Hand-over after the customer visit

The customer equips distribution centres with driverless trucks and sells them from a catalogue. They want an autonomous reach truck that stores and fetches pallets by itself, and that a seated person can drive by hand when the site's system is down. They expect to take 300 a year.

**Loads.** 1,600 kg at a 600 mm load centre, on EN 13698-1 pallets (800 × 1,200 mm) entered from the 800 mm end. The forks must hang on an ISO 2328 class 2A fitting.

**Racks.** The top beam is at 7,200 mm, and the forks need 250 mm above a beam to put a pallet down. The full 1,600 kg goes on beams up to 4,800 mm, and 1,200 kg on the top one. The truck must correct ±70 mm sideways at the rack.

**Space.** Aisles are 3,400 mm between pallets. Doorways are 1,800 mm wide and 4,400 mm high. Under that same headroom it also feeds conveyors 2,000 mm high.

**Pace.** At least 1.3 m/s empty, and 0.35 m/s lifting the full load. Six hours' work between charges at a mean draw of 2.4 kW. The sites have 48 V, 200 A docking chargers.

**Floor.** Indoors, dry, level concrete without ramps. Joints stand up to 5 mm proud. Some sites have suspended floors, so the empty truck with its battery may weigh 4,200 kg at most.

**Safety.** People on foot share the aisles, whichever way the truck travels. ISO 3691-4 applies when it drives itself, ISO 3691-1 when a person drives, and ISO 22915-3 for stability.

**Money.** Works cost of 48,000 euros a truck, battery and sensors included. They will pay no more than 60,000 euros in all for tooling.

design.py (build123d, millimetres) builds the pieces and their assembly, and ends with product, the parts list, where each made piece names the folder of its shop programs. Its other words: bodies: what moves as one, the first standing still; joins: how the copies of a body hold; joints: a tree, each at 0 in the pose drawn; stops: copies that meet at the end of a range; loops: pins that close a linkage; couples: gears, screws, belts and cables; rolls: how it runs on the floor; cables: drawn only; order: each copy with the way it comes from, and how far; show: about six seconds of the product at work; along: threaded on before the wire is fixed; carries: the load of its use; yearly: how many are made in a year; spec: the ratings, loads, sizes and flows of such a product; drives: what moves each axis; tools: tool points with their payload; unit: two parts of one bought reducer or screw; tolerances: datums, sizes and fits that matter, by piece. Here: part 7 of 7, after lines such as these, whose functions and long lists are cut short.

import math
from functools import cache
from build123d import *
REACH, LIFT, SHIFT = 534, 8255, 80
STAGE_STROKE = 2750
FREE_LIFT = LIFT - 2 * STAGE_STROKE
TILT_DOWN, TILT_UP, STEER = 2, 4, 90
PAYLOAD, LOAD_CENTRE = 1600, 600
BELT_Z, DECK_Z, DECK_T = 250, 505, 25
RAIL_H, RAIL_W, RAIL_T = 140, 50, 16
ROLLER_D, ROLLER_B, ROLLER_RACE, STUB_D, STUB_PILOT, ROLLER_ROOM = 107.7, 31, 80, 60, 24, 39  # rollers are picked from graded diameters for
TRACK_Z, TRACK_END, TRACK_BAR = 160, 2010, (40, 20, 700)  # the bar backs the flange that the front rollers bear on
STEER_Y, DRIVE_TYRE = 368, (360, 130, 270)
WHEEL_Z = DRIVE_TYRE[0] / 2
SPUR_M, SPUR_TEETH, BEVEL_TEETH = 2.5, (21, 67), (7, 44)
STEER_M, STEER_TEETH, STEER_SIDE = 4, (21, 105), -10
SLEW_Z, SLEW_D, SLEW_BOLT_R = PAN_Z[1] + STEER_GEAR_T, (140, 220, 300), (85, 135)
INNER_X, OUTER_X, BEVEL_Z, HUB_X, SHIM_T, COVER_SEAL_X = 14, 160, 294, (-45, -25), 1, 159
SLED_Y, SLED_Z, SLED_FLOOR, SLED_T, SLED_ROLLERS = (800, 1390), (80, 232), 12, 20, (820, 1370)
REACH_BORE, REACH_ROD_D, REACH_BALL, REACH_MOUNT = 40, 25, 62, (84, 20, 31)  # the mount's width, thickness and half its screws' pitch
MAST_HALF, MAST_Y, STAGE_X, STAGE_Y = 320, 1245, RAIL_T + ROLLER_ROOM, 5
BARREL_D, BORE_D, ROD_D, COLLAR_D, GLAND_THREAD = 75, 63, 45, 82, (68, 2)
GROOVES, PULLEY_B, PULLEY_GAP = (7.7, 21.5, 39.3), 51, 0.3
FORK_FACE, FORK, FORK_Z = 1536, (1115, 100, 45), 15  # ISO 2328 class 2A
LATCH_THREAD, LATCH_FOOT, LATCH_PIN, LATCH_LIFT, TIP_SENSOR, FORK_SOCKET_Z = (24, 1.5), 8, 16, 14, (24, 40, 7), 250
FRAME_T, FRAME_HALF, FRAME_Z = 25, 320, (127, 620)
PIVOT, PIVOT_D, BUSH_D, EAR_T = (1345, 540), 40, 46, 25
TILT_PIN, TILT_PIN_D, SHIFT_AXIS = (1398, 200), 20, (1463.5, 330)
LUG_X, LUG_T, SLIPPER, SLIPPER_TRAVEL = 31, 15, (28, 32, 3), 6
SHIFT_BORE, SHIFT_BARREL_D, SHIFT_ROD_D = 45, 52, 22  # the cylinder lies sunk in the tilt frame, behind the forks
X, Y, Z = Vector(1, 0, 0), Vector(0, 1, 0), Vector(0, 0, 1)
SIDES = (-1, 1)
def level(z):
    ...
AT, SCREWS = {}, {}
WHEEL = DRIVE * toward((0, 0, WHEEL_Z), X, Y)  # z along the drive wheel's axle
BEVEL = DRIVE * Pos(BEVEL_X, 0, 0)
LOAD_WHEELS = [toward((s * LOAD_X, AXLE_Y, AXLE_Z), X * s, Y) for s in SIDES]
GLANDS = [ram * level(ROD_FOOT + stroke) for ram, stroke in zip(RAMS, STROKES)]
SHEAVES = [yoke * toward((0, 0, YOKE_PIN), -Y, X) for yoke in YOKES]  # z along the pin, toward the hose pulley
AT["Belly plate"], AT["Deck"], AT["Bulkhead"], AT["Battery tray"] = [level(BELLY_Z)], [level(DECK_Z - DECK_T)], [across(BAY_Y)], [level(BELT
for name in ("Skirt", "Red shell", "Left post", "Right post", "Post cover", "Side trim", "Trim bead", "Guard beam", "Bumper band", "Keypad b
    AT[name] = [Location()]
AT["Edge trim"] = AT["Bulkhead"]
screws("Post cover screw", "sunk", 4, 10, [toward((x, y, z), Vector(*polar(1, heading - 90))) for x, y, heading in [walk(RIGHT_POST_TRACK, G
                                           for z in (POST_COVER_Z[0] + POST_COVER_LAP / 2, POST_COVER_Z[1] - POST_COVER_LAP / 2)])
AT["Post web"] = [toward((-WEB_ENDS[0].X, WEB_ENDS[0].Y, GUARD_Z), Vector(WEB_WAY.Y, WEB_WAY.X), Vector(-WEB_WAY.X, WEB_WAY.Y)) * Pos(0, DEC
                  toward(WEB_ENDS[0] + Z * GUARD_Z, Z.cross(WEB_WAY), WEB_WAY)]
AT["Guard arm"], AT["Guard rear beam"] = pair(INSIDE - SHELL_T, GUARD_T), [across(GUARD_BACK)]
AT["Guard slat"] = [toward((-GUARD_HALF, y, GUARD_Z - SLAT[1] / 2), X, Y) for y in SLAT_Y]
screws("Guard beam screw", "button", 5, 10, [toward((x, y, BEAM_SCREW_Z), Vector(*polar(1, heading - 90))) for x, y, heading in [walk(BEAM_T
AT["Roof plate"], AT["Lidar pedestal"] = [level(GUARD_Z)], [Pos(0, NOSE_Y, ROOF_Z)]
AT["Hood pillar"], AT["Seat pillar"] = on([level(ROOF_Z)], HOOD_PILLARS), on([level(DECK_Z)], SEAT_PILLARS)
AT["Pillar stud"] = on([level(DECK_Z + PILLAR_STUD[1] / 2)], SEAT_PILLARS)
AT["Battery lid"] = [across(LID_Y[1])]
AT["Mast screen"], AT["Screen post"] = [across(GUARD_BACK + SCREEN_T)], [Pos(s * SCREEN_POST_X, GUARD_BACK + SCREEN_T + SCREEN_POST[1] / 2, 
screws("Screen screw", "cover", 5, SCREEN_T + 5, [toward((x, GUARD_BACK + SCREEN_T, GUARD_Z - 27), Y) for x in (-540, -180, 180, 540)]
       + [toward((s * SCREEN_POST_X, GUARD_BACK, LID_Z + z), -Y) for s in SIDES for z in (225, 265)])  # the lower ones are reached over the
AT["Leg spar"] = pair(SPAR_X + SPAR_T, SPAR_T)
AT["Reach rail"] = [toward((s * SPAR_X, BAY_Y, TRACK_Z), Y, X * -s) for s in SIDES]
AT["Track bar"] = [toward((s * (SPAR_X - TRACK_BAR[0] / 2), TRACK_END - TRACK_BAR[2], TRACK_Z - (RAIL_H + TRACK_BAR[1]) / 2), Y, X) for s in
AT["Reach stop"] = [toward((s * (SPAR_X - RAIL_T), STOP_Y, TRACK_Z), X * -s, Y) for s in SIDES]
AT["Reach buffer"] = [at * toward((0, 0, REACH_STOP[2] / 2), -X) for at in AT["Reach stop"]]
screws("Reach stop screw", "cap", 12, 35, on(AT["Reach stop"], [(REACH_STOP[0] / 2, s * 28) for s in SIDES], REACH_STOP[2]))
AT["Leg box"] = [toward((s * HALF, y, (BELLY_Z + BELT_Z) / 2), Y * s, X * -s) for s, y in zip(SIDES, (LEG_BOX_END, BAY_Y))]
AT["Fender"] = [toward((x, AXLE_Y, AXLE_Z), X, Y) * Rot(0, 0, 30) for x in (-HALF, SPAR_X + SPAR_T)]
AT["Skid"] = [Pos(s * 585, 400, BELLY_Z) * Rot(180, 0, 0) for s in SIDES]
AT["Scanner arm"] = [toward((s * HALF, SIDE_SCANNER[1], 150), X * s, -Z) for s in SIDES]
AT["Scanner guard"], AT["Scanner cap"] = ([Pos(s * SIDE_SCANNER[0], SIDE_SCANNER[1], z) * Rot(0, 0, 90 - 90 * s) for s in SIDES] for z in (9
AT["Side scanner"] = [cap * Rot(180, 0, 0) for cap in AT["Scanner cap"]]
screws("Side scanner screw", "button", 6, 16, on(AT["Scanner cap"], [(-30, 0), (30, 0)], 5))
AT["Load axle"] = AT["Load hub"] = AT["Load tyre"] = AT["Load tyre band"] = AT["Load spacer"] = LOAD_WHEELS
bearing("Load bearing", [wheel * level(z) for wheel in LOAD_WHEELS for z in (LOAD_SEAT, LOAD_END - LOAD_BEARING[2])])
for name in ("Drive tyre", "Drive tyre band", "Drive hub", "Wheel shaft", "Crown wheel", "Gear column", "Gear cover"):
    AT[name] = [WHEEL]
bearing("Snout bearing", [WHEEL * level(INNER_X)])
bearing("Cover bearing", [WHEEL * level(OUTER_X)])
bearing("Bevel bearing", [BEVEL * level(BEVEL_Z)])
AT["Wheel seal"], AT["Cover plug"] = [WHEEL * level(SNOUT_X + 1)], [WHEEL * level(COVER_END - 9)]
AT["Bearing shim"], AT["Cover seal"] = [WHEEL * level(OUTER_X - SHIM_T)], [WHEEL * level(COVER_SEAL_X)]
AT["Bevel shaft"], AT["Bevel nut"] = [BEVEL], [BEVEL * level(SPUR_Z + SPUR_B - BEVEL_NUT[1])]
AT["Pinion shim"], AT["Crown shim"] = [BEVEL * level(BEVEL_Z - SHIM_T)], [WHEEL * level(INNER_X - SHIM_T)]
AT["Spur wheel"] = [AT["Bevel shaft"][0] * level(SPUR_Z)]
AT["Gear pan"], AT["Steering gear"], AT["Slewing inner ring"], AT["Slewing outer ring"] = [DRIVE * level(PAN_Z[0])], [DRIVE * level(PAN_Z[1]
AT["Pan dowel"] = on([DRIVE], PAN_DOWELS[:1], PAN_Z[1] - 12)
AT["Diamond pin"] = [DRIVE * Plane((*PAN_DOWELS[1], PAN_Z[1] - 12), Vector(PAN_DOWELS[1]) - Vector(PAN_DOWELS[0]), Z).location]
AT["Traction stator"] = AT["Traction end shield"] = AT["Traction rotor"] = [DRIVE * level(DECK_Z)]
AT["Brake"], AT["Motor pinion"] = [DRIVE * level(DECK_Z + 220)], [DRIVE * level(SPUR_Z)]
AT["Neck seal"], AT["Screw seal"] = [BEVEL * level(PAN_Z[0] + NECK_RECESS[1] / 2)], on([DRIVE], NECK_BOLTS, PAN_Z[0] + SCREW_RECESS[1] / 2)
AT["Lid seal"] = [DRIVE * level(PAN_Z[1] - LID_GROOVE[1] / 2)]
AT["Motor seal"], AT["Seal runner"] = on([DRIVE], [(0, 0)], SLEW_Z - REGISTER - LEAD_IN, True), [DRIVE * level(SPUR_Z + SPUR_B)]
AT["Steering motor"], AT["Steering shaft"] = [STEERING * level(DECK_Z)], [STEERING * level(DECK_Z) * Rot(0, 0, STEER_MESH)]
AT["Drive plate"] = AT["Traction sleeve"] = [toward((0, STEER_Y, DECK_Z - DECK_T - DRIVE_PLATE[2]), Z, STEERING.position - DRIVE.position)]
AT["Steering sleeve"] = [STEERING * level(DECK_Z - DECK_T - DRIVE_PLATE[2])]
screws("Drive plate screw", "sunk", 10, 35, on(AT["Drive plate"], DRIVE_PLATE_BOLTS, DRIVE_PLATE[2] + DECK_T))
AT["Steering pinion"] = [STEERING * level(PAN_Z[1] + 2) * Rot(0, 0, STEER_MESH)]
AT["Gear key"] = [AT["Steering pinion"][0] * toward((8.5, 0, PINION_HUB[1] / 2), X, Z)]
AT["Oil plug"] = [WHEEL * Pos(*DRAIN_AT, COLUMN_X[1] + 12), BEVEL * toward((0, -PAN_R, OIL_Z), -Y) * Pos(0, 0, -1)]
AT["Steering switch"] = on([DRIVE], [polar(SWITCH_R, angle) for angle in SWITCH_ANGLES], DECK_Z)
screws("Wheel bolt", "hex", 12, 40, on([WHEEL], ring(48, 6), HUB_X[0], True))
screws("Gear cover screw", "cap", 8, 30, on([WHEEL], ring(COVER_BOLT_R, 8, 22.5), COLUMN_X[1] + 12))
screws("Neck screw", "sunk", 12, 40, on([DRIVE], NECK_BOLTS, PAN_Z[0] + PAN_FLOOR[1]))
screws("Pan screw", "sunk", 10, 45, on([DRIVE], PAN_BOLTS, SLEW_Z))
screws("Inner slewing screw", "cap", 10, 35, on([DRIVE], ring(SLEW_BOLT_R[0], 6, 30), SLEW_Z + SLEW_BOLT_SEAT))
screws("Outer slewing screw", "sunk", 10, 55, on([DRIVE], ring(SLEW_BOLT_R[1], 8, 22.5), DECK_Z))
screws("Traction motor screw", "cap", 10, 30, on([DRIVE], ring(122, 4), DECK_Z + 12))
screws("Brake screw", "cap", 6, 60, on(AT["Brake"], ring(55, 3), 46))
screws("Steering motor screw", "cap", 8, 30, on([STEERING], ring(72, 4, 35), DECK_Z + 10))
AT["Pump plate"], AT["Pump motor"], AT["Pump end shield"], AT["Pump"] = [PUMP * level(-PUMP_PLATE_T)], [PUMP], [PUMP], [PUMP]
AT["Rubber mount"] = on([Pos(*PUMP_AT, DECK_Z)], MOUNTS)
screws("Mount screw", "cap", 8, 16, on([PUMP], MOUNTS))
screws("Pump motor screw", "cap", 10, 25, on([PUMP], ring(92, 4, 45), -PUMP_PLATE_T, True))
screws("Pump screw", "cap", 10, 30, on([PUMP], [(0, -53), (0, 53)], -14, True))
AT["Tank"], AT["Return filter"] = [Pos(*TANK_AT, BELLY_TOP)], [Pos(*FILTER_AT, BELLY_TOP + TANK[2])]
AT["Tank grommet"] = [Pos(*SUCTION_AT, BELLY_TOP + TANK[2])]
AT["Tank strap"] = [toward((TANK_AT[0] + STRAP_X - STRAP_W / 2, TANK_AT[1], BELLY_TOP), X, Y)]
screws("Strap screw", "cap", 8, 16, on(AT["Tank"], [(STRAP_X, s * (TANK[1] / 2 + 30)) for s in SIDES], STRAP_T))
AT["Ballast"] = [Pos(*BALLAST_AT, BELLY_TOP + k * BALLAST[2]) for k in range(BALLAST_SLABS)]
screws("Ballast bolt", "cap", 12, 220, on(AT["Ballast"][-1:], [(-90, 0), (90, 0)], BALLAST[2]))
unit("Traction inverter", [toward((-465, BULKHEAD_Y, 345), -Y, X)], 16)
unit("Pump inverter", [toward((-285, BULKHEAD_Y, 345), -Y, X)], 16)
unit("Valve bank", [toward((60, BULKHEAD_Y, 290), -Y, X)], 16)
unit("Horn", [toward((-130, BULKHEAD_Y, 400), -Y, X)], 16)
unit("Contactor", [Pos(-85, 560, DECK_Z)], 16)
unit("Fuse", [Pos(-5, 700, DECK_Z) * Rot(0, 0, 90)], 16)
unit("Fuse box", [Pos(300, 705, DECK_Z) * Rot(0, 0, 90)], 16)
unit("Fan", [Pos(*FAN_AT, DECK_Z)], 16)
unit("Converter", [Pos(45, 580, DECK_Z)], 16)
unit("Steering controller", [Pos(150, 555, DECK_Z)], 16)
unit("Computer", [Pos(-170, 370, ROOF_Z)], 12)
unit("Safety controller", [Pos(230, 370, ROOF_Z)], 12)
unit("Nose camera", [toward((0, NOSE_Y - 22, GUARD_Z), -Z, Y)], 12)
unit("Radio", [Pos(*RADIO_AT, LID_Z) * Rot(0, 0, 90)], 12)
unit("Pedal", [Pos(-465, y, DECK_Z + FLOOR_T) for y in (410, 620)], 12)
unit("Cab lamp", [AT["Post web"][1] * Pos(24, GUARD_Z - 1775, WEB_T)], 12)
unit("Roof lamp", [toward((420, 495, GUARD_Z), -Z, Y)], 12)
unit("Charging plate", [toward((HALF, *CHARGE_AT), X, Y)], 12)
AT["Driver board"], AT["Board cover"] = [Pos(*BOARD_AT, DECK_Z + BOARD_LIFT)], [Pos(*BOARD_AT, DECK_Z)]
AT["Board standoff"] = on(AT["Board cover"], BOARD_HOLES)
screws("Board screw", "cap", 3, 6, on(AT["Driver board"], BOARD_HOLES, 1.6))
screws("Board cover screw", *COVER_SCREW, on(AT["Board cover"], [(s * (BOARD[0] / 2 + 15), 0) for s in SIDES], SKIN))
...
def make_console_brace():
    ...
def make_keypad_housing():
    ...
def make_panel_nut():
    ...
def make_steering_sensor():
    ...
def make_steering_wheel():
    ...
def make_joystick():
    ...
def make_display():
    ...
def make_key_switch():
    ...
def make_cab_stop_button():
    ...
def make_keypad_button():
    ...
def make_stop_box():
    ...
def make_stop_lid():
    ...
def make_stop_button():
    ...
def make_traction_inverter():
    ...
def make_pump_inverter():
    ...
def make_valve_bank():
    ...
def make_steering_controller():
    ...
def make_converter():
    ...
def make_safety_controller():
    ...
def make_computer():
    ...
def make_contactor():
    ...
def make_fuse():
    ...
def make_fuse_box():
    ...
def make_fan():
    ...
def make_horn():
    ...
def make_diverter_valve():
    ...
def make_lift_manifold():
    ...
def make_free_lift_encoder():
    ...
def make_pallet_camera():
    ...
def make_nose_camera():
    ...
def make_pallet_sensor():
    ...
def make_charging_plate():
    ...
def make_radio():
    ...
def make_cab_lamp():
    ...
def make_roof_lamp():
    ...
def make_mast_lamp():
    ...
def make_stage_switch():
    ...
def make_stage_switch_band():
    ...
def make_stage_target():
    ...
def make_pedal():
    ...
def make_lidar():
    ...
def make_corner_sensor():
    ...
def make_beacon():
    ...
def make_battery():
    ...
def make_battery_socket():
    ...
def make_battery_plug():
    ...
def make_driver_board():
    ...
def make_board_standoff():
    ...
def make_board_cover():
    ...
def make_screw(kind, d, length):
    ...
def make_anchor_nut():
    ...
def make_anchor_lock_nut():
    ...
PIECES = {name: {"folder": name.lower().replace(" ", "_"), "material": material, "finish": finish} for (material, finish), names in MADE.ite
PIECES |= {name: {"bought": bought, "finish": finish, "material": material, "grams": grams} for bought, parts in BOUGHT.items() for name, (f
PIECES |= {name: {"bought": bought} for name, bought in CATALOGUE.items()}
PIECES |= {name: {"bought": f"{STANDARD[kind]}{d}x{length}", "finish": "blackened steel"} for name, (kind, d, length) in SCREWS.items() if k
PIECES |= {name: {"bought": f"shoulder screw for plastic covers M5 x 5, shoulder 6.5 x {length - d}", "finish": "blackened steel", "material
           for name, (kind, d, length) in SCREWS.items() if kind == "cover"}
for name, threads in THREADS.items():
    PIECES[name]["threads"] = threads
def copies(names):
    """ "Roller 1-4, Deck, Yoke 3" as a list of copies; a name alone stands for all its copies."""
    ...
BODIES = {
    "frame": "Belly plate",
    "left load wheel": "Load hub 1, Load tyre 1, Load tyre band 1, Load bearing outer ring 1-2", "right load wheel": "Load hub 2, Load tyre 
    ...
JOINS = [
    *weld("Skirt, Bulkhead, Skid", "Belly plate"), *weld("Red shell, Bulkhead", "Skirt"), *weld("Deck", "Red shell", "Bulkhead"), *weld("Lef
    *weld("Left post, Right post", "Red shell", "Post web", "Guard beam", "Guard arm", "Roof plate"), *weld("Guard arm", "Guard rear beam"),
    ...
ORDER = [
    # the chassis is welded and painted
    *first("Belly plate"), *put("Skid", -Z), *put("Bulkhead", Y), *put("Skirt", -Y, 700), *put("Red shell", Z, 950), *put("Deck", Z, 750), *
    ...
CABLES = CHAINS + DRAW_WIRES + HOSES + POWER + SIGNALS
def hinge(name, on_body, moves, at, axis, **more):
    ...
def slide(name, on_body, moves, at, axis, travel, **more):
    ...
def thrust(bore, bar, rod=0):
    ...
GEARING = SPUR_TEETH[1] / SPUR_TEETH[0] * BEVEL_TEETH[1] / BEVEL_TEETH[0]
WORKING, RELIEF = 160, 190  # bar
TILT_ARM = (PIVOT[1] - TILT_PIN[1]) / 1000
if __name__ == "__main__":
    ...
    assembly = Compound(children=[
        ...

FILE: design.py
        *[at * make_ballast() for at in AT["Ballast"]],  # Ballast
        *[at * make_screw(*SCREWS["Ballast bolt"]) for at in AT["Ballast bolt"]],  # Ballast bolt
        AT["Traction inverter"][0] * make_traction_inverter(),  # Traction inverter-1
        *[at * make_screw(*SCREWS["Traction inverter screw"]) for at in AT["Traction inverter screw"]],  # Traction inverter screw
        AT["Pump inverter"][0] * make_pump_inverter(),  # Pump inverter-1
        *[at * make_screw(*SCREWS["Pump inverter screw"]) for at in AT["Pump inverter screw"]],  # Pump inverter screw
        AT["Valve bank"][0] * make_valve_bank(),  # Valve bank-1
        *[at * make_screw(*SCREWS["Valve bank screw"]) for at in AT["Valve bank screw"]],  # Valve bank screw
        AT["Horn"][0] * make_horn(),  # Horn-1
        *[at * make_screw(*SCREWS["Horn screw"]) for at in AT["Horn screw"]],  # Horn screw
        AT["Contactor"][0] * make_contactor(),  # Contactor-1
        *[at * make_screw(*SCREWS["Contactor screw"]) for at in AT["Contactor screw"]],  # Contactor screw
        AT["Fuse"][0] * make_fuse(),  # Fuse-1
        *[at * make_screw(*SCREWS["Fuse screw"]) for at in AT["Fuse screw"]],  # Fuse screw
        AT["Fuse box"][0] * make_fuse_box(),  # Fuse box-1
        *[at * make_screw(*SCREWS["Fuse box screw"]) for at in AT["Fuse box screw"]],  # Fuse box screw
        AT["Fan"][0] * make_fan(),  # Fan-1
        *[at * make_screw(*SCREWS["Fan screw"]) for at in AT["Fan screw"]],  # Fan screw
        AT["Converter"][0] * make_converter(),  # Converter-1
        *[at * make_screw(*SCREWS["Converter screw"]) for at in AT["Converter screw"]],  # Converter screw
        AT["Steering controller"][0] * make_steering_controller(),  # Steering controller-1
        *[at * make_screw(*SCREWS["Steering controller screw"]) for at in AT["Steering controller screw"]],  # Steering controller screw
        AT["Computer"][0] * make_computer(),  # Computer-1
        *[at * make_screw(*SCREWS["Computer screw"]) for at in AT["Computer screw"]],  # Computer screw
        AT["Safety controller"][0] * make_safety_controller(),  # Safety controller-1
        *[at * make_screw(*SCREWS["Safety controller screw"]) for at in AT["Safety controller screw"]],  # Safety controller screw
        AT["Nose camera"][0] * make_nose_camera(),  # Nose camera-1
        *[at * make_screw(*SCREWS["Nose camera screw"]) for at in AT["Nose camera screw"]],  # Nose camera screw
        AT["Radio"][0] * make_radio(),  # Radio-1
        *[at * make_screw(*SCREWS["Radio screw"]) for at in AT["Radio screw"]],  # Radio screw
        *[at * make_pedal() for at in AT["Pedal"]],  # Pedal
        *[at * make_screw(*SCREWS["Pedal screw"]) for at in AT["Pedal screw"]],  # Pedal screw
        AT["Cab lamp"][0] * make_cab_lamp(),  # Cab lamp-1
        *[at * make_screw(*SCREWS["Cab lamp screw"]) for at in AT["Cab lamp screw"]],  # Cab lamp screw
        AT["Roof lamp"][0] * make_roof_lamp(),  # Roof lamp-1
        *[at * make_screw(*SCREWS["Roof lamp screw"]) for at in AT["Roof lamp screw"]],  # Roof lamp screw
        AT["Charging plate"][0] * make_charging_plate(),  # Charging plate-1
        *[at * make_screw(*SCREWS["Charging plate screw"]) for at in AT["Charging plate screw"]],  # Charging plate screw
        AT["Driver board"][0] * make_driver_board(),  # Driver board-1
        AT["Board cover"][0] * make_board_cover(),  # Board cover-1
        *[at * make_board_standoff() for at in AT["Board standoff"]],  # Board standoff
        *[at * make_screw(*SCREWS["Board screw"]) for at in AT["Board screw"]],  # Board screw
        *[at * make_screw(*SCREWS["Board cover screw"]) for at in AT["Board cover screw"]],  # Board cover screw
        AT["Floor plate"][0] * make_floor_plate(),  # Floor plate-1
        AT["Floor mat"][0] * make_floor_mat(),  # Floor mat-1
        *[at * make_cable_bushing() for at in AT["Cable bushing"]],  # Cable bushing
        *[at * make_screw(*SCREWS["Floor screw"]) for at in AT["Floor screw"]],  # Floor screw
        *[at * make_screw(*SCREWS["Seat screw"]) for at in AT["Seat screw"]],  # Seat screw
        *[at * make_screw(*SCREWS["Roof hood screw"]) for at in AT["Roof hood screw"]],  # Roof hood screw
        AT["Lidar"][0] * make_lidar(),  # Lidar-1
        *[at * make_screw(*SCREWS["Lidar screw"]) for at in AT["Lidar screw"]],  # Lidar screw
        *[at * make_seat_sleeve() for at in AT["Seat sleeve"]],  # Seat sleeve
        *[at * make_lidar_sleeve() for at in AT["Lidar sleeve"]],  # Lidar sleeve
        *[at * make_corner_sensor() for at in AT["Corner sensor"]],  # Corner sensor
        *[at * make_screw(*SCREWS["Corner sensor screw"]) for at in AT["Corner sensor screw"]],  # Corner sensor screw
        AT["Beacon"][0] * make_beacon(),  # Beacon-1
        *[at * make_screw(*SCREWS["Beacon screw"]) for at in AT["Beacon screw"]],  # Beacon screw
        *[at * make_screw(*SCREWS["Battery hood screw"]) for at in AT["Battery hood screw"]],  # Battery hood screw
        *[at * make_screw(*SCREWS["Console screw"]) for at in AT["Console screw"]],  # Console screw
        AT["Console arm"][0] * make_console_arm(),  # Console arm-1
        AT["Console brace"][0] * make_console_brace(),  # Console brace-1
        *[at * make_screw(*SCREWS["Console arm screw"]) for at in AT["Console arm screw"]],  # Console arm screw
        AT["Steering sensor"][0] * make_steering_sensor(),  # Steering sensor-1
        AT["Steering wheel"][0] * make_steering_wheel(),  # Steering wheel-1
        AT["Joystick"][0] * make_joystick(),  # Joystick-1
        AT["Display"][0] * make_display(),  # Display-1
        AT["Key switch"][0] * make_key_switch(),  # Key switch-1
        AT["Cab stop button"][0] * make_cab_stop_button(),  # Cab stop button-1
        AT["Keypad housing"][0] * make_keypad_housing(),  # Keypad housing-1
        *[at * make_keypad_button() for at in AT["Keypad button"]],  # Keypad button

        *[at * make_panel_nut() for at in AT["Panel nut"]],  # Panel nut
        *[at * make_screw(*SCREWS["Keypad screw"]) for at in AT["Keypad screw"]],  # Keypad screw
        *[at * make_stop_box() for at in AT["Stop box"]],  # Stop box
        *[at * make_stop_lid() for at in AT["Stop lid"]],  # Stop lid
        *[at * make_stop_button() for at in AT["Stop button"]],  # Stop button
        *[at * make_screw(*SCREWS["Stop box screw"]) for at in AT["Stop box screw"]],  # Stop box screw
        AT["Battery"][0] * make_battery(),  # Battery-1
        *[at * make_screw(*SCREWS["Battery bolt"]) for at in AT["Battery bolt"]],  # Battery bolt
        *[at * make_battery_socket() for at in AT["Battery socket"]],  # Battery socket
        *[at * make_battery_plug() for at in AT["Battery plug"]],  # Battery plug
        *[at * make_screw(*SCREWS["Battery socket screw"]) for at in AT["Battery socket screw"]],  # Battery socket screw
        AT["Left door"][0] * make_left_door(),  # Left door-1
        AT["Right door"][0] * make_right_door(),  # Right door-1
        *[at * make_screw(*SCREWS["Door screw"]) for at in AT["Door screw"]],  # Door screw
        *[at * make_bumper_plate() for at in AT["Bumper plate"]],  # Bumper plate
        *[at * make_bumper_pad() for at in AT["Bumper pad"]],  # Bumper pad
        *[at * make_bumper_rib() for at in AT["Bumper rib"]],  # Bumper rib
        *[at * make_safety_edge() for at in AT["Safety edge"]],  # Safety edge
        *[at * make_screw(*SCREWS["Bumper screw"]) for at in AT["Bumper screw"]],  # Bumper screw
        AT["Front scanner"][0] * make_front_scanner(),  # Front scanner-1
        *[at * make_screw(*SCREWS["Front scanner screw"]) for at in AT["Front scanner screw"]],  # Front scanner screw
        AT["Reach floor"][0] * make_reach_floor(),  # Reach floor-1
        *[at * make_reach_side_plate() for at in AT["Reach side plate"]],  # Reach side plate
        *[at * make_reach_cross_plate() for at in AT["Reach cross plate"]],  # Reach cross plate
        *[at * make_mast_cheek() for at in AT["Mast cheek"]],  # Mast cheek
        *[at * make_reach_lug() for at in AT["Reach lug"]],  # Reach lug
        *[at * make_reach_box_top() for at in AT["Reach box top"]],  # Reach box top
        *[at * make_reach_barrel() for at in AT["Reach barrel"]],  # Reach barrel
        *[at * make_reach_rod() for at in AT["Reach rod"]],  # Reach rod
        *[at * make_reach_mount() for at in AT["Reach mount"]],  # Reach mount
        *[at * make_upper_reach_ear() for at in AT["Upper reach ear"]],  # Upper reach ear
        *[at * make_lower_reach_ear() for at in AT["Lower reach ear"]],  # Lower reach ear
        *[at * make_reach_pin() for at in AT["Reach pin"]],  # Reach pin
        AT["Scanner bridge"][0] * make_scanner_bridge(),  # Scanner bridge-1
        AT["Fork scanner"][0] * make_fork_scanner(),  # Fork scanner-1
        *[at * make_screw(*SCREWS["Fork scanner screw"]) for at in AT["Fork scanner screw"]],  # Fork scanner screw
        AT["Scanner shoe"][0] * make_scanner_shoe(),  # Scanner shoe-1
        AT["Shoe web"][0] * make_shoe_web(),  # Shoe web-1
        *[at * make_screw(*SCREWS["Shoe screw"]) for at in AT["Shoe screw"]],  # Shoe screw
        *[at * make_screw(*SCREWS["Reach barrel screw"]) for at in AT["Reach barrel screw"]],  # Reach barrel screw
        *[at * make_screw(*SCREWS["Mast bolt"]) for at in AT["Mast bolt"]],  # Mast bolt
        *[at * make_mast_dowel() for at in AT["Mast dowel"]],  # Mast dowel
        *[at * make_outer_rail() for at in AT["Outer rail"]],  # Outer rail
        AT["Left middle rail"][0] * make_left_middle_rail(),  # Left middle rail-1
        AT["Right middle rail"][0] * make_right_middle_rail(),  # Right middle rail-1
        AT["Left inner rail"][0] * make_left_inner_rail(),  # Left inner rail-1
        AT["Right inner rail"][0] * make_right_inner_rail(),  # Right inner rail-1
        *[at * make_roller_stub() for at in AT["Roller stub"]],  # Roller stub
        *[at * make_roller_shim() for at in AT["Roller shim"]],  # Roller shim
        *[at * make_roller() for at in AT["Roller"]],  # Roller
        *[at * make_roller_inner_ring() for at in AT["Roller inner ring"]],  # Roller inner ring
        *[at * make_outer_tie() for at in AT["Outer tie"]],  # Outer tie
        AT["Top tie"][0] * make_top_tie(),  # Top tie-1
        AT["Ram seat"][0] * make_ram_seat(),  # Ram seat-1
        *[at * make_foot_stiffener() for at in AT["Foot stiffener"]],  # Foot stiffener
        *[at * make_lower_stiffener() for at in AT["Lower stiffener"]],  # Lower stiffener
        *[at * make_upper_stiffener() for at in AT["Upper stiffener"]],  # Upper stiffener
        *[at * make_seat_gusset() for at in AT["Seat gusset"]],  # Seat gusset
        *[at * make_tie_corner() for at in AT["Tie corner"]],  # Tie corner
        AT["Riser"][0] * make_riser(),  # Riser-1
        AT["Encoder post"][0] * make_encoder_post(),  # Encoder post-1
        AT["Encoder plate"][0] * make_encoder_plate(),  # Encoder plate-1
        AT["Height encoder"][0] * make_height_encoder(),  # Height encoder-1
        *[at * make_screw(*SCREWS["Height encoder screw"]) for at in AT["Height encoder screw"]],  # Height encoder screw
        AT["Post plug"][0] * make_post_plug(),  # Post plug-1
        AT["Duct post"][0] * make_duct_post(),  # Duct post-1
        AT["Cable duct"][0] * make_cable_duct(),  # Cable duct-1
        AT["Duct cleat"][0] * make_duct_cleat(),  # Duct cleat-1
        *[at * make_screw(*SCREWS["Duct cleat screw"]) for at in AT["Duct cleat screw"]],  # Duct cleat screw
        AT["Post grommet"][0] * make_post_grommet(),  # Post grommet-1
        *[at * make_duct_tie() for at in AT["Duct tie"]],  # Duct tie
        AT["Duct head"][0] * make_duct_head(),  # Duct head-1
        AT["Middle foot tie"][0] * make_middle_foot_tie(),  # Middle foot tie-1
        AT["Hat tie"][0] * make_hat_tie(),  # Hat tie-1
        AT["Head plate"][0] * make_head_plate(),  # Head plate-1
        AT["Head band"][0] * make_head_band(),  # Head band-1
        *[at * make_guide_pad() for at in AT["Guide pad"]],  # Guide pad
        *[at * make_guide_pad_washer() for at in AT["Guide pad washer"]],  # Guide pad washer
        *[at * make_screw(*SCREWS["Guide pad screw"]) for at in AT["Guide pad screw"]],  # Guide pad screw
        AT["Inner foot tie"][0] * make_inner_foot_tie(),  # Inner foot tie-1
        *[at * make_inner_tie() for at in AT["Inner tie"]],  # Inner tie
        AT["Anchor angle"][0] * make_anchor_angle(),  # Anchor angle-1
        *[at * make_screw(*SCREWS["Anchor angle bolt"]) for at in AT["Anchor angle bolt"]],  # Anchor angle bolt
        AT["Free lift seat"][0] * make_free_lift_seat(),  # Free lift seat-1
        AT["Free lift clamp"][0] * make_free_lift_clamp(),  # Free lift clamp-1
        *[at * make_free_lift_spine() for at in AT["Free lift spine"]],  # Free lift spine
        *[at * make_ram_base() for at in AT["Ram base"]],  # Ram base
        *[at * make_main_barrel() for at in AT["Main barrel"]],  # Main barrel
        AT["Free lift barrel"][0] * make_free_lift_barrel(),  # Free lift barrel-1
        *[at * make_ram_collar() for at in AT["Ram collar"]],  # Ram collar
        *[at * make_gland() for at in AT["Gland"]],  # Gland
        *[at * make_wiper() for at in AT["Wiper"]],  # Wiper
        *[at * make_burst_valve() for at in AT["Burst valve"]],  # Burst valve
        AT["Burst valve elbow"][0] * make_burst_valve_elbow(),  # Burst valve elbow-1
        *[at * make_bleed_screw() for at in AT["Bleed screw"]],  # Bleed screw
        *[at * make_breather() for at in AT["Breather"]],  # Breather
        *[at * make_guide_piston() for at in AT["Guide piston"]],  # Guide piston
        AT["Piston"][0] * make_piston(),  # Piston-1
        AT["Piston seal"][0] * make_piston_seal(),  # Piston seal-1
        *[at * make_gland_seal() for at in AT["Gland seal"]],  # Gland seal
        *[at * make_rod_seal() for at in AT["Rod seal"]],  # Rod seal
        AT["Bonded seal"][0] * make_bonded_seal(),  # Bonded seal-1
        *[at * make_main_rod() for at in AT["Main rod"]],  # Main rod
        AT["Free lift rod"][0] * make_free_lift_rod(),  # Free lift rod-1
        *[at * make_yoke() for at in AT["Yoke"]],  # Yoke
        *[at * make_sheave() for at in AT["Sheave"]],  # Sheave
        *[at * make_sheave_pin() for at in AT["Sheave pin"]],  # Sheave pin
        *[at * make_sheave_bearing_inner_ring() for at in AT["Sheave bearing inner ring"]],  # Sheave bearing inner ring
        *[at * make_sheave_bearing_outer_ring() for at in AT["Sheave bearing outer ring"]],  # Sheave bearing outer ring
        *[at * make_hose_pulley() for at in AT["Hose pulley"]],  # Hose pulley
        *[at * make_screw(*SCREWS["Ram base screw"]) for at in AT["Ram base screw"]],  # Ram base screw
        *[at * make_screw(*SCREWS["Piston screw"]) for at in AT["Piston screw"]],  # Piston screw
        *[at * make_screw(*SCREWS["Rod screw"]) for at in AT["Rod screw"]],  # Rod screw
        *[at * make_screw(*SCREWS["Yoke screw"]) for at in AT["Yoke screw"]],  # Yoke screw
        *[at * make_chain_anchor() for at in AT["Chain anchor"]],  # Chain anchor
        *[at * make_anchor_lock_nut() for at in AT["Anchor lock nut"]],  # Anchor lock nut
        *[at * make_anchor_nut() for at in AT["Anchor nut"]],  # Anchor nut
        AT["Lift manifold"][0] * make_lift_manifold(),  # Lift manifold-1
        *[at * make_screw(*SCREWS["Lift manifold screw"]) for at in AT["Lift manifold screw"]],  # Lift manifold screw
        AT["Mast lamp"][0] * make_mast_lamp(),  # Mast lamp-1
        *[at * make_screw(*SCREWS["Mast lamp screw"]) for at in AT["Mast lamp screw"]],  # Mast lamp screw
        AT["Stage switch"][0] * make_stage_switch(),  # Stage switch-1
        AT["Stage switch band"][0] * make_stage_switch_band(),  # Stage switch band-1
        AT["Stage target"][0] * make_stage_target(),  # Stage target-1
        *[at * make_screw(*SCREWS["Stage target screw"]) for at in AT["Stage target screw"]],  # Stage target screw
        AT["Free lift encoder"][0] * make_free_lift_encoder(),  # Free lift encoder-1
        *[at * make_screw(*SCREWS["Free lift encoder screw"]) for at in AT["Free lift encoder screw"]],  # Free lift encoder screw
        *[at * make_carriage_plate() for at in AT["Carriage plate"]],  # Carriage plate
        AT["Carriage top"][0] * make_carriage_top(),  # Carriage top-1
        AT["Carriage base"][0] * make_carriage_base(),  # Carriage base-1
        AT["Carriage rib"][0] * make_carriage_rib(),  # Carriage rib-1
        AT["Tilt key"][0] * make_tilt_key(),  # Tilt key-1
        AT["Tilt barrel"][0] * make_tilt_barrel(),  # Tilt barrel-1
        AT["Tilt rod"][0] * make_tilt_rod(),  # Tilt rod-1
        *[at * make_screw(*SCREWS["Tilt barrel screw"]) for at in AT["Tilt barrel screw"]],  # Tilt barrel screw
        AT["Diverter valve"][0] * make_diverter_valve(),  # Diverter valve-1
        *[at * make_screw(*SCREWS["Diverter valve screw"]) for at in AT["Diverter valve screw"]],  # Diverter valve screw
        AT["Tilt frame"][0] * make_tilt_frame(),  # Tilt frame-1
        *[at * make_tilt_ear() for at in AT["Tilt ear"]],  # Tilt ear
        *[at * make_tilt_lug() for at in AT["Tilt lug"]],  # Tilt lug
        *[at * make_tilt_slipper() for at in AT["Tilt slipper"]],  # Tilt slipper
        *[at * make_tilt_bush() for at in AT["Tilt bush"]],  # Tilt bush
        AT["Pivot pin"][0] * make_pivot_pin(),  # Pivot pin-1
        AT["Tilt pin"][0] * make_tilt_pin(),  # Tilt pin-1
        AT["Apron"][0] * make_apron(),  # Apron-1
        *[at * make_fork_bar() for at in AT["Fork bar"]],  # Fork bar
        AT["Load backrest"][0] * make_load_backrest(),  # Load backrest-1
        AT["Backrest rail"][0] * make_backrest_rail(),  # Backrest rail-1
        *[at * make_backrest_bar() for at in AT["Backrest bar"]],  # Backrest bar
        *[at * make_screw(*SCREWS["Backrest screw"]) for at in AT["Backrest screw"]],  # Backrest screw
        AT["Apron hook"][0] * make_apron_hook(),  # Apron hook-1
        AT["Lower apron hook"][0] * make_lower_apron_hook(),  # Lower apron hook-1
        *[at * make_slide_liner() for at in AT["Slide liner"]],  # Slide liner
        *[at * make_screw(*SCREWS["Liner screw"]) for at in AT["Liner screw"]],  # Liner screw

        AT["Shift barrel"][0] * make_shift_barrel(),  # Shift barrel-1
        AT["Shift rod"][0] * make_shift_rod(),  # Shift rod-1
        *[at * make_screw(*SCREWS["Shift barrel screw"]) for at in AT["Shift barrel screw"]],  # Shift barrel screw
        *[at * make_screw(*SCREWS["Shift rod screw"]) for at in AT["Shift rod screw"]],  # Shift rod screw
        *[at * make_fork() for at in AT["Fork"]],  # Fork
        *[at * make_fork_tip_sensor() for at in AT["Fork tip sensor"]],  # Fork tip sensor
        *[at * make_latch_body() for at in AT["Latch body"]],  # Latch body
        *[at * make_latch_pin() for at in AT["Latch pin"]],  # Latch pin
        AT["Pallet camera"][0] * make_pallet_camera(),  # Pallet camera-1
        *[at * make_screw(*SCREWS["Pallet camera screw"]) for at in AT["Pallet camera screw"]],  # Pallet camera screw
        *[at * make_camera_guard() for at in AT["Camera guard"]],  # Camera guard
        AT["Pallet sensor"][0] * make_pallet_sensor(),  # Pallet sensor-1
        *[at * make_screw(*SCREWS["Pallet sensor screw"]) for at in AT["Pallet sensor screw"]],  # Pallet sensor screw
        *[at * make_small_end_washer() for at in AT["Small end washer"]],  # Small end washer
        *[at * make_large_end_washer() for at in AT["Large end washer"]],  # Large end washer
        *[at * make_screw(*SCREWS["Small end screw"]) for at in AT["Small end screw"]],  # Small end screw
        *[at * make_screw(*SCREWS["Large end screw"]) for at in AT["Large end screw"]],  # Large end screw
    ])

product = {
    "name": "Autonomous reach truck (forklift AGV), 1.6 t",
    "yearly": 300,
    "pieces": PIECES,
    "bodies": {body: copies(names) for body, names in BODIES.items()},
    "joins": JOINS,
    "joints": [
        hinge("steer", "frame", "steering unit", (0, STEER_Y, SLEW_Z + 20), Z, range=[-STEER, STEER]),
        hinge("drive wheel", "steering unit", "drive wheel", WHEEL.position, X),
        hinge("bevel shaft", "steering unit", "bevel shaft", (BEVEL * level(BEVEL_Z + 30)).position, Z),
        hinge("traction rotor", "steering unit", "traction rotor", (0, STEER_Y, DECK_Z), Z),  # it runs in the stator on the frame; its turn is counted from the gear pan
        hinge("steering pinion", "frame", "steering pinion", AT["Steering motor"][0].position, Z),
        hinge("left load wheel", "frame", "left load wheel", (LOAD_WHEELS[0] * level(50)).position, X),
        hinge("right load wheel", "frame", "right load wheel", (LOAD_WHEELS[1] * level(50)).position, X),
        hinge("hand wheel", "frame", "hand wheel", AT["Steering wheel"][0].position, (AT["Steering wheel"][0] * level(1)).position - AT["Steering wheel"][0].position, holds_by=["Steering sensor-1", "Steering wheel-1"]),
        slide("reach", "frame", "mast", (0, SLED_ROLLERS[1], TRACK_Z), Y, (0, REACH)),
        slide("main lift", "mast", "middle stage", (0, MAST_Y + RAIL_H / 2, 500), Z, (0, STAGE_STROKE)),
        slide("inner lift", "middle stage", "inner stage", (0, MAST_Y + RAIL_H / 2, 500), Z, (0, STAGE_STROKE)),
        slide("free lift", "inner stage", "free lift head", GLANDS[2].position, Z, (0, FREE_LIFT / 2)),
        slide("fork lift", "inner stage", "fork carriage", (0, MAST_Y + RAIL_H / 2, 500), Z, (0, FREE_LIFT)),
        hinge("left sheave", "middle stage", "left sheave", SHEAVES[0].position, Y),
        hinge("right sheave", "middle stage", "right sheave", SHEAVES[1].position, -Y),
        hinge("free lift sheave", "free lift head", "free lift sheave", SHEAVES[2].position, X),
        *[hinge(name, carrier, name, (at * level(PULLEY_B / 2)).position, axis)
          for name, carrier, at, axis in zip(("left pulley", "right pulley", "free lift pulley"), ("middle stage", "middle stage", "free lift head"), AT["Hose pulley"], (Y, Y, X))],
        hinge("tilt", "fork carriage", "tilt frame", (0, *PIVOT), X, range=[-TILT_DOWN, TILT_UP]),
        slide("tilt rod", "fork carriage", "tilt rod", (0, *TILT_PIN), Y, TILT_STROKE),
        slide("tilt slippers", "tilt frame", "tilt slippers", (0, *TILT_PIN), Z, (-SLIPPER_TRAVEL, SLIPPER_TRAVEL)),
        slide("side shift", "tilt frame", "apron", (0, HOOK_Y, FRAME_Z[1]), X, (-SHIFT, SHIFT)),
        *[joint for k, (side, s, at) in enumerate(zip(("left", "right"), SIDES, AT["Latch pin"]), 1) for joint in (
            slide(f"{side} fork", "apron", f"{side} fork", at.position, X * s, FORK_TRAVEL, after={f"{side} latch": LATCH_LIFT}, holds_by=[f"Latch pin-{k}", f"Fork bar-{k + 2}"]),
            slide(f"{side} latch", f"{side} fork", f"{side} latch", at.position, Z, (0, LATCH_LIFT), holds_by=[f"Latch body-{k}", f"Latch pin-{k}"]))],
        *[hinge(f"roller {k + 1}", ("mast", "middle stage", "inner stage", "fork carriage")[k // 4], f"roller {k + 1}", (at * level(ROLLER_B / 2)).position, X) for k, at in enumerate(AT["Roller"])],
    ],
    "loops": [{"between": ["tilt slippers", "tilt rod"], "at": [0, *TILT_PIN], "axis": list(X)}],
    "couples": [
        {"follows": "steering pinion", "drive": "steer", "ratio": -STEER_TEETH[1] / STEER_TEETH[0], "between": ["Steering pinion-1", "Steering gear-1"]},
        {"follows": "bevel shaft", "drive": "drive wheel", "ratio": BEVEL_TEETH[1] / BEVEL_TEETH[0], "between": ["Bevel shaft-1", "Crown wheel-1"], "unit": True},
        {"follows": "traction rotor", "drive": "bevel shaft", "ratio": -SPUR_TEETH[1] / SPUR_TEETH[0], "between": ["Motor pinion-1", "Spur wheel-1"]},
        {"follows": "inner lift", "drive": "main lift", "ratio": 1, "cable": True},
        {"follows": "fork lift", "drive": "free lift", "ratio": 2, "cable": True},
    ],
    "stops": [
        {"joint": "reach", "at": 0, "between": ["Reach rod-1", "Reach barrel-1"]}, {"joint": "reach", "at": REACH, "between": ["Reach rod-1", "Reach barrel-1"]},
        {"joint": "main lift", "at": 0, "between": ["Guide piston-1", "Ram base-1"]}, {"joint": "main lift", "at": STAGE_STROKE, "between": ["Guide piston-1", "Gland-1"]},
        {"joint": "free lift", "at": 0, "between": ["Piston-1", "Ram base-3"]}, {"joint": "free lift", "at": FREE_LIFT / 2, "between": ["Piston-1", "Gland-3"]},
        {"joint": "side shift", "at": -SHIFT, "between": ["Shift rod-1", "Shift barrel-1"]}, {"joint": "side shift", "at": SHIFT, "between": ["Shift rod-1", "Shift barrel-1"]},
        *[{"joint": f"{side} fork", "at": at, "between": [f"Fork-{k}", stop]} for k, side in enumerate(("left", "right"), 1) for at, stop in zip(FORK_TRAVEL, ("Apron-1", "Load backrest-1"))],
        *[{"joint": f"{side} latch", "at": at, "between": [f"Latch pin-{k}", f"Latch body-{k}"]} for k, side in enumerate(("left", "right"), 1) for at in (0, LATCH_LIFT)],
    ],
    "drives": [
        {"joint": "drive wheel", "by": ["Traction stator-1", "Traction rotor-1"], "rated": round(39 * GEARING * 0.95, -1), "peak": 1700, "speed": round(math.degrees(1500 / WHEEL_Z)), "brake": True, "with": "steer"},
        {"joint": "steer", "by": ["Steering motor-1", "Steering shaft-1"], "rated": 350, "peak": 700, "speed": 60, "brake": True},
        {"joint": "reach", "by": ["Reach barrel-1", "Reach rod-1"], "rated": 2 * thrust(REACH_BORE, 100, REACH_ROD_D), "peak": 2 * thrust(REACH_BORE, RELIEF, REACH_ROD_D), "speed": 180, "brake": True},
        {"joint": "main lift", "by": ["Main barrel-1", "Main rod-1"], "rated": 2 * thrust(ROD_D, WORKING), "peak": 2 * thrust(ROD_D, RELIEF), "speed": 210, "brake": True},
        {"joint": "free lift", "by": ["Free lift barrel-1", "Free lift rod-1"], "rated": thrust(BORE_D, WORKING), "peak": thrust(BORE_D, RELIEF), "speed": 210, "brake": True},
        {"joint": "tilt", "by": ["Tilt barrel-1", "Tilt rod-1"], "rated": round(thrust(70, WORKING) * TILT_ARM, -2), "peak": round(thrust(70, RELIEF) * TILT_ARM, -2), "speed": 3, "brake": True},
        {"joint": "side shift", "by": ["Shift barrel-1", "Shift rod-1"], "rated": thrust(SHIFT_BORE, WORKING, SHIFT_ROD_D), "peak": thrust(SHIFT_BORE, RELIEF, SHIFT_ROD_D), "speed": 80, "brake": True},
    ],
    "tools": [{"on": "Fork-1", "at": [0, FORK_FACE + LOAD_CENTRE, FORK_Z + FORK[2]], "payload_kg": PAYLOAD}],
    "rolls": {"along": list(Y), "wheels": [["drive wheel", "Drive tyre-1"], ["left load wheel", "Load tyre-1"], ["right load wheel", "Load tyre-2"]], "driven_by": "drive wheel"},
    "tolerances": {"together": [["Mast cheek", "Outer rail"]]},  # the mast is set plumb and bolted, and the dowel holes are reamed through both, though each plan lists its own
    "cables": CABLES,
    "order": ORDER,
    "carries": [{"on": ["Fork-1", "Fork-2"], "newtons": round(PAYLOAD * 9.81)}, {"on": ["Seat cushion-1"], "newtons": 1000}],
    "show": [
        {"move": {"steer": 50}, "seconds": 0.5}, {"move": {"steer": 0}, "seconds": 0.5}, {"move": {"drive wheel": -200}, "seconds": 1},
        {"move": {"free lift": FREE_LIFT / 2}, "seconds": 1.2}, {"move": {"main lift": 1500}, "seconds": 1.2}, {"move": {"side shift": SHIFT, "reach": REACH}, "seconds": 0.9}, {"move": {"tilt": TILT_UP}, "seconds": 0.4},
        {"move": {"side shift": 0, "reach": 0}, "seconds": 0.8}, {"move": {"main lift": 0}, "seconds": 0.9}, {"move": {"free lift": 150, "drive wheel": 0}, "seconds": 1},
    ],
    "spec": {"size": [1704, 2651, 3942], "grams": 3665000, "volts": 48, "watts": 2400, "run_hours": 6},
}
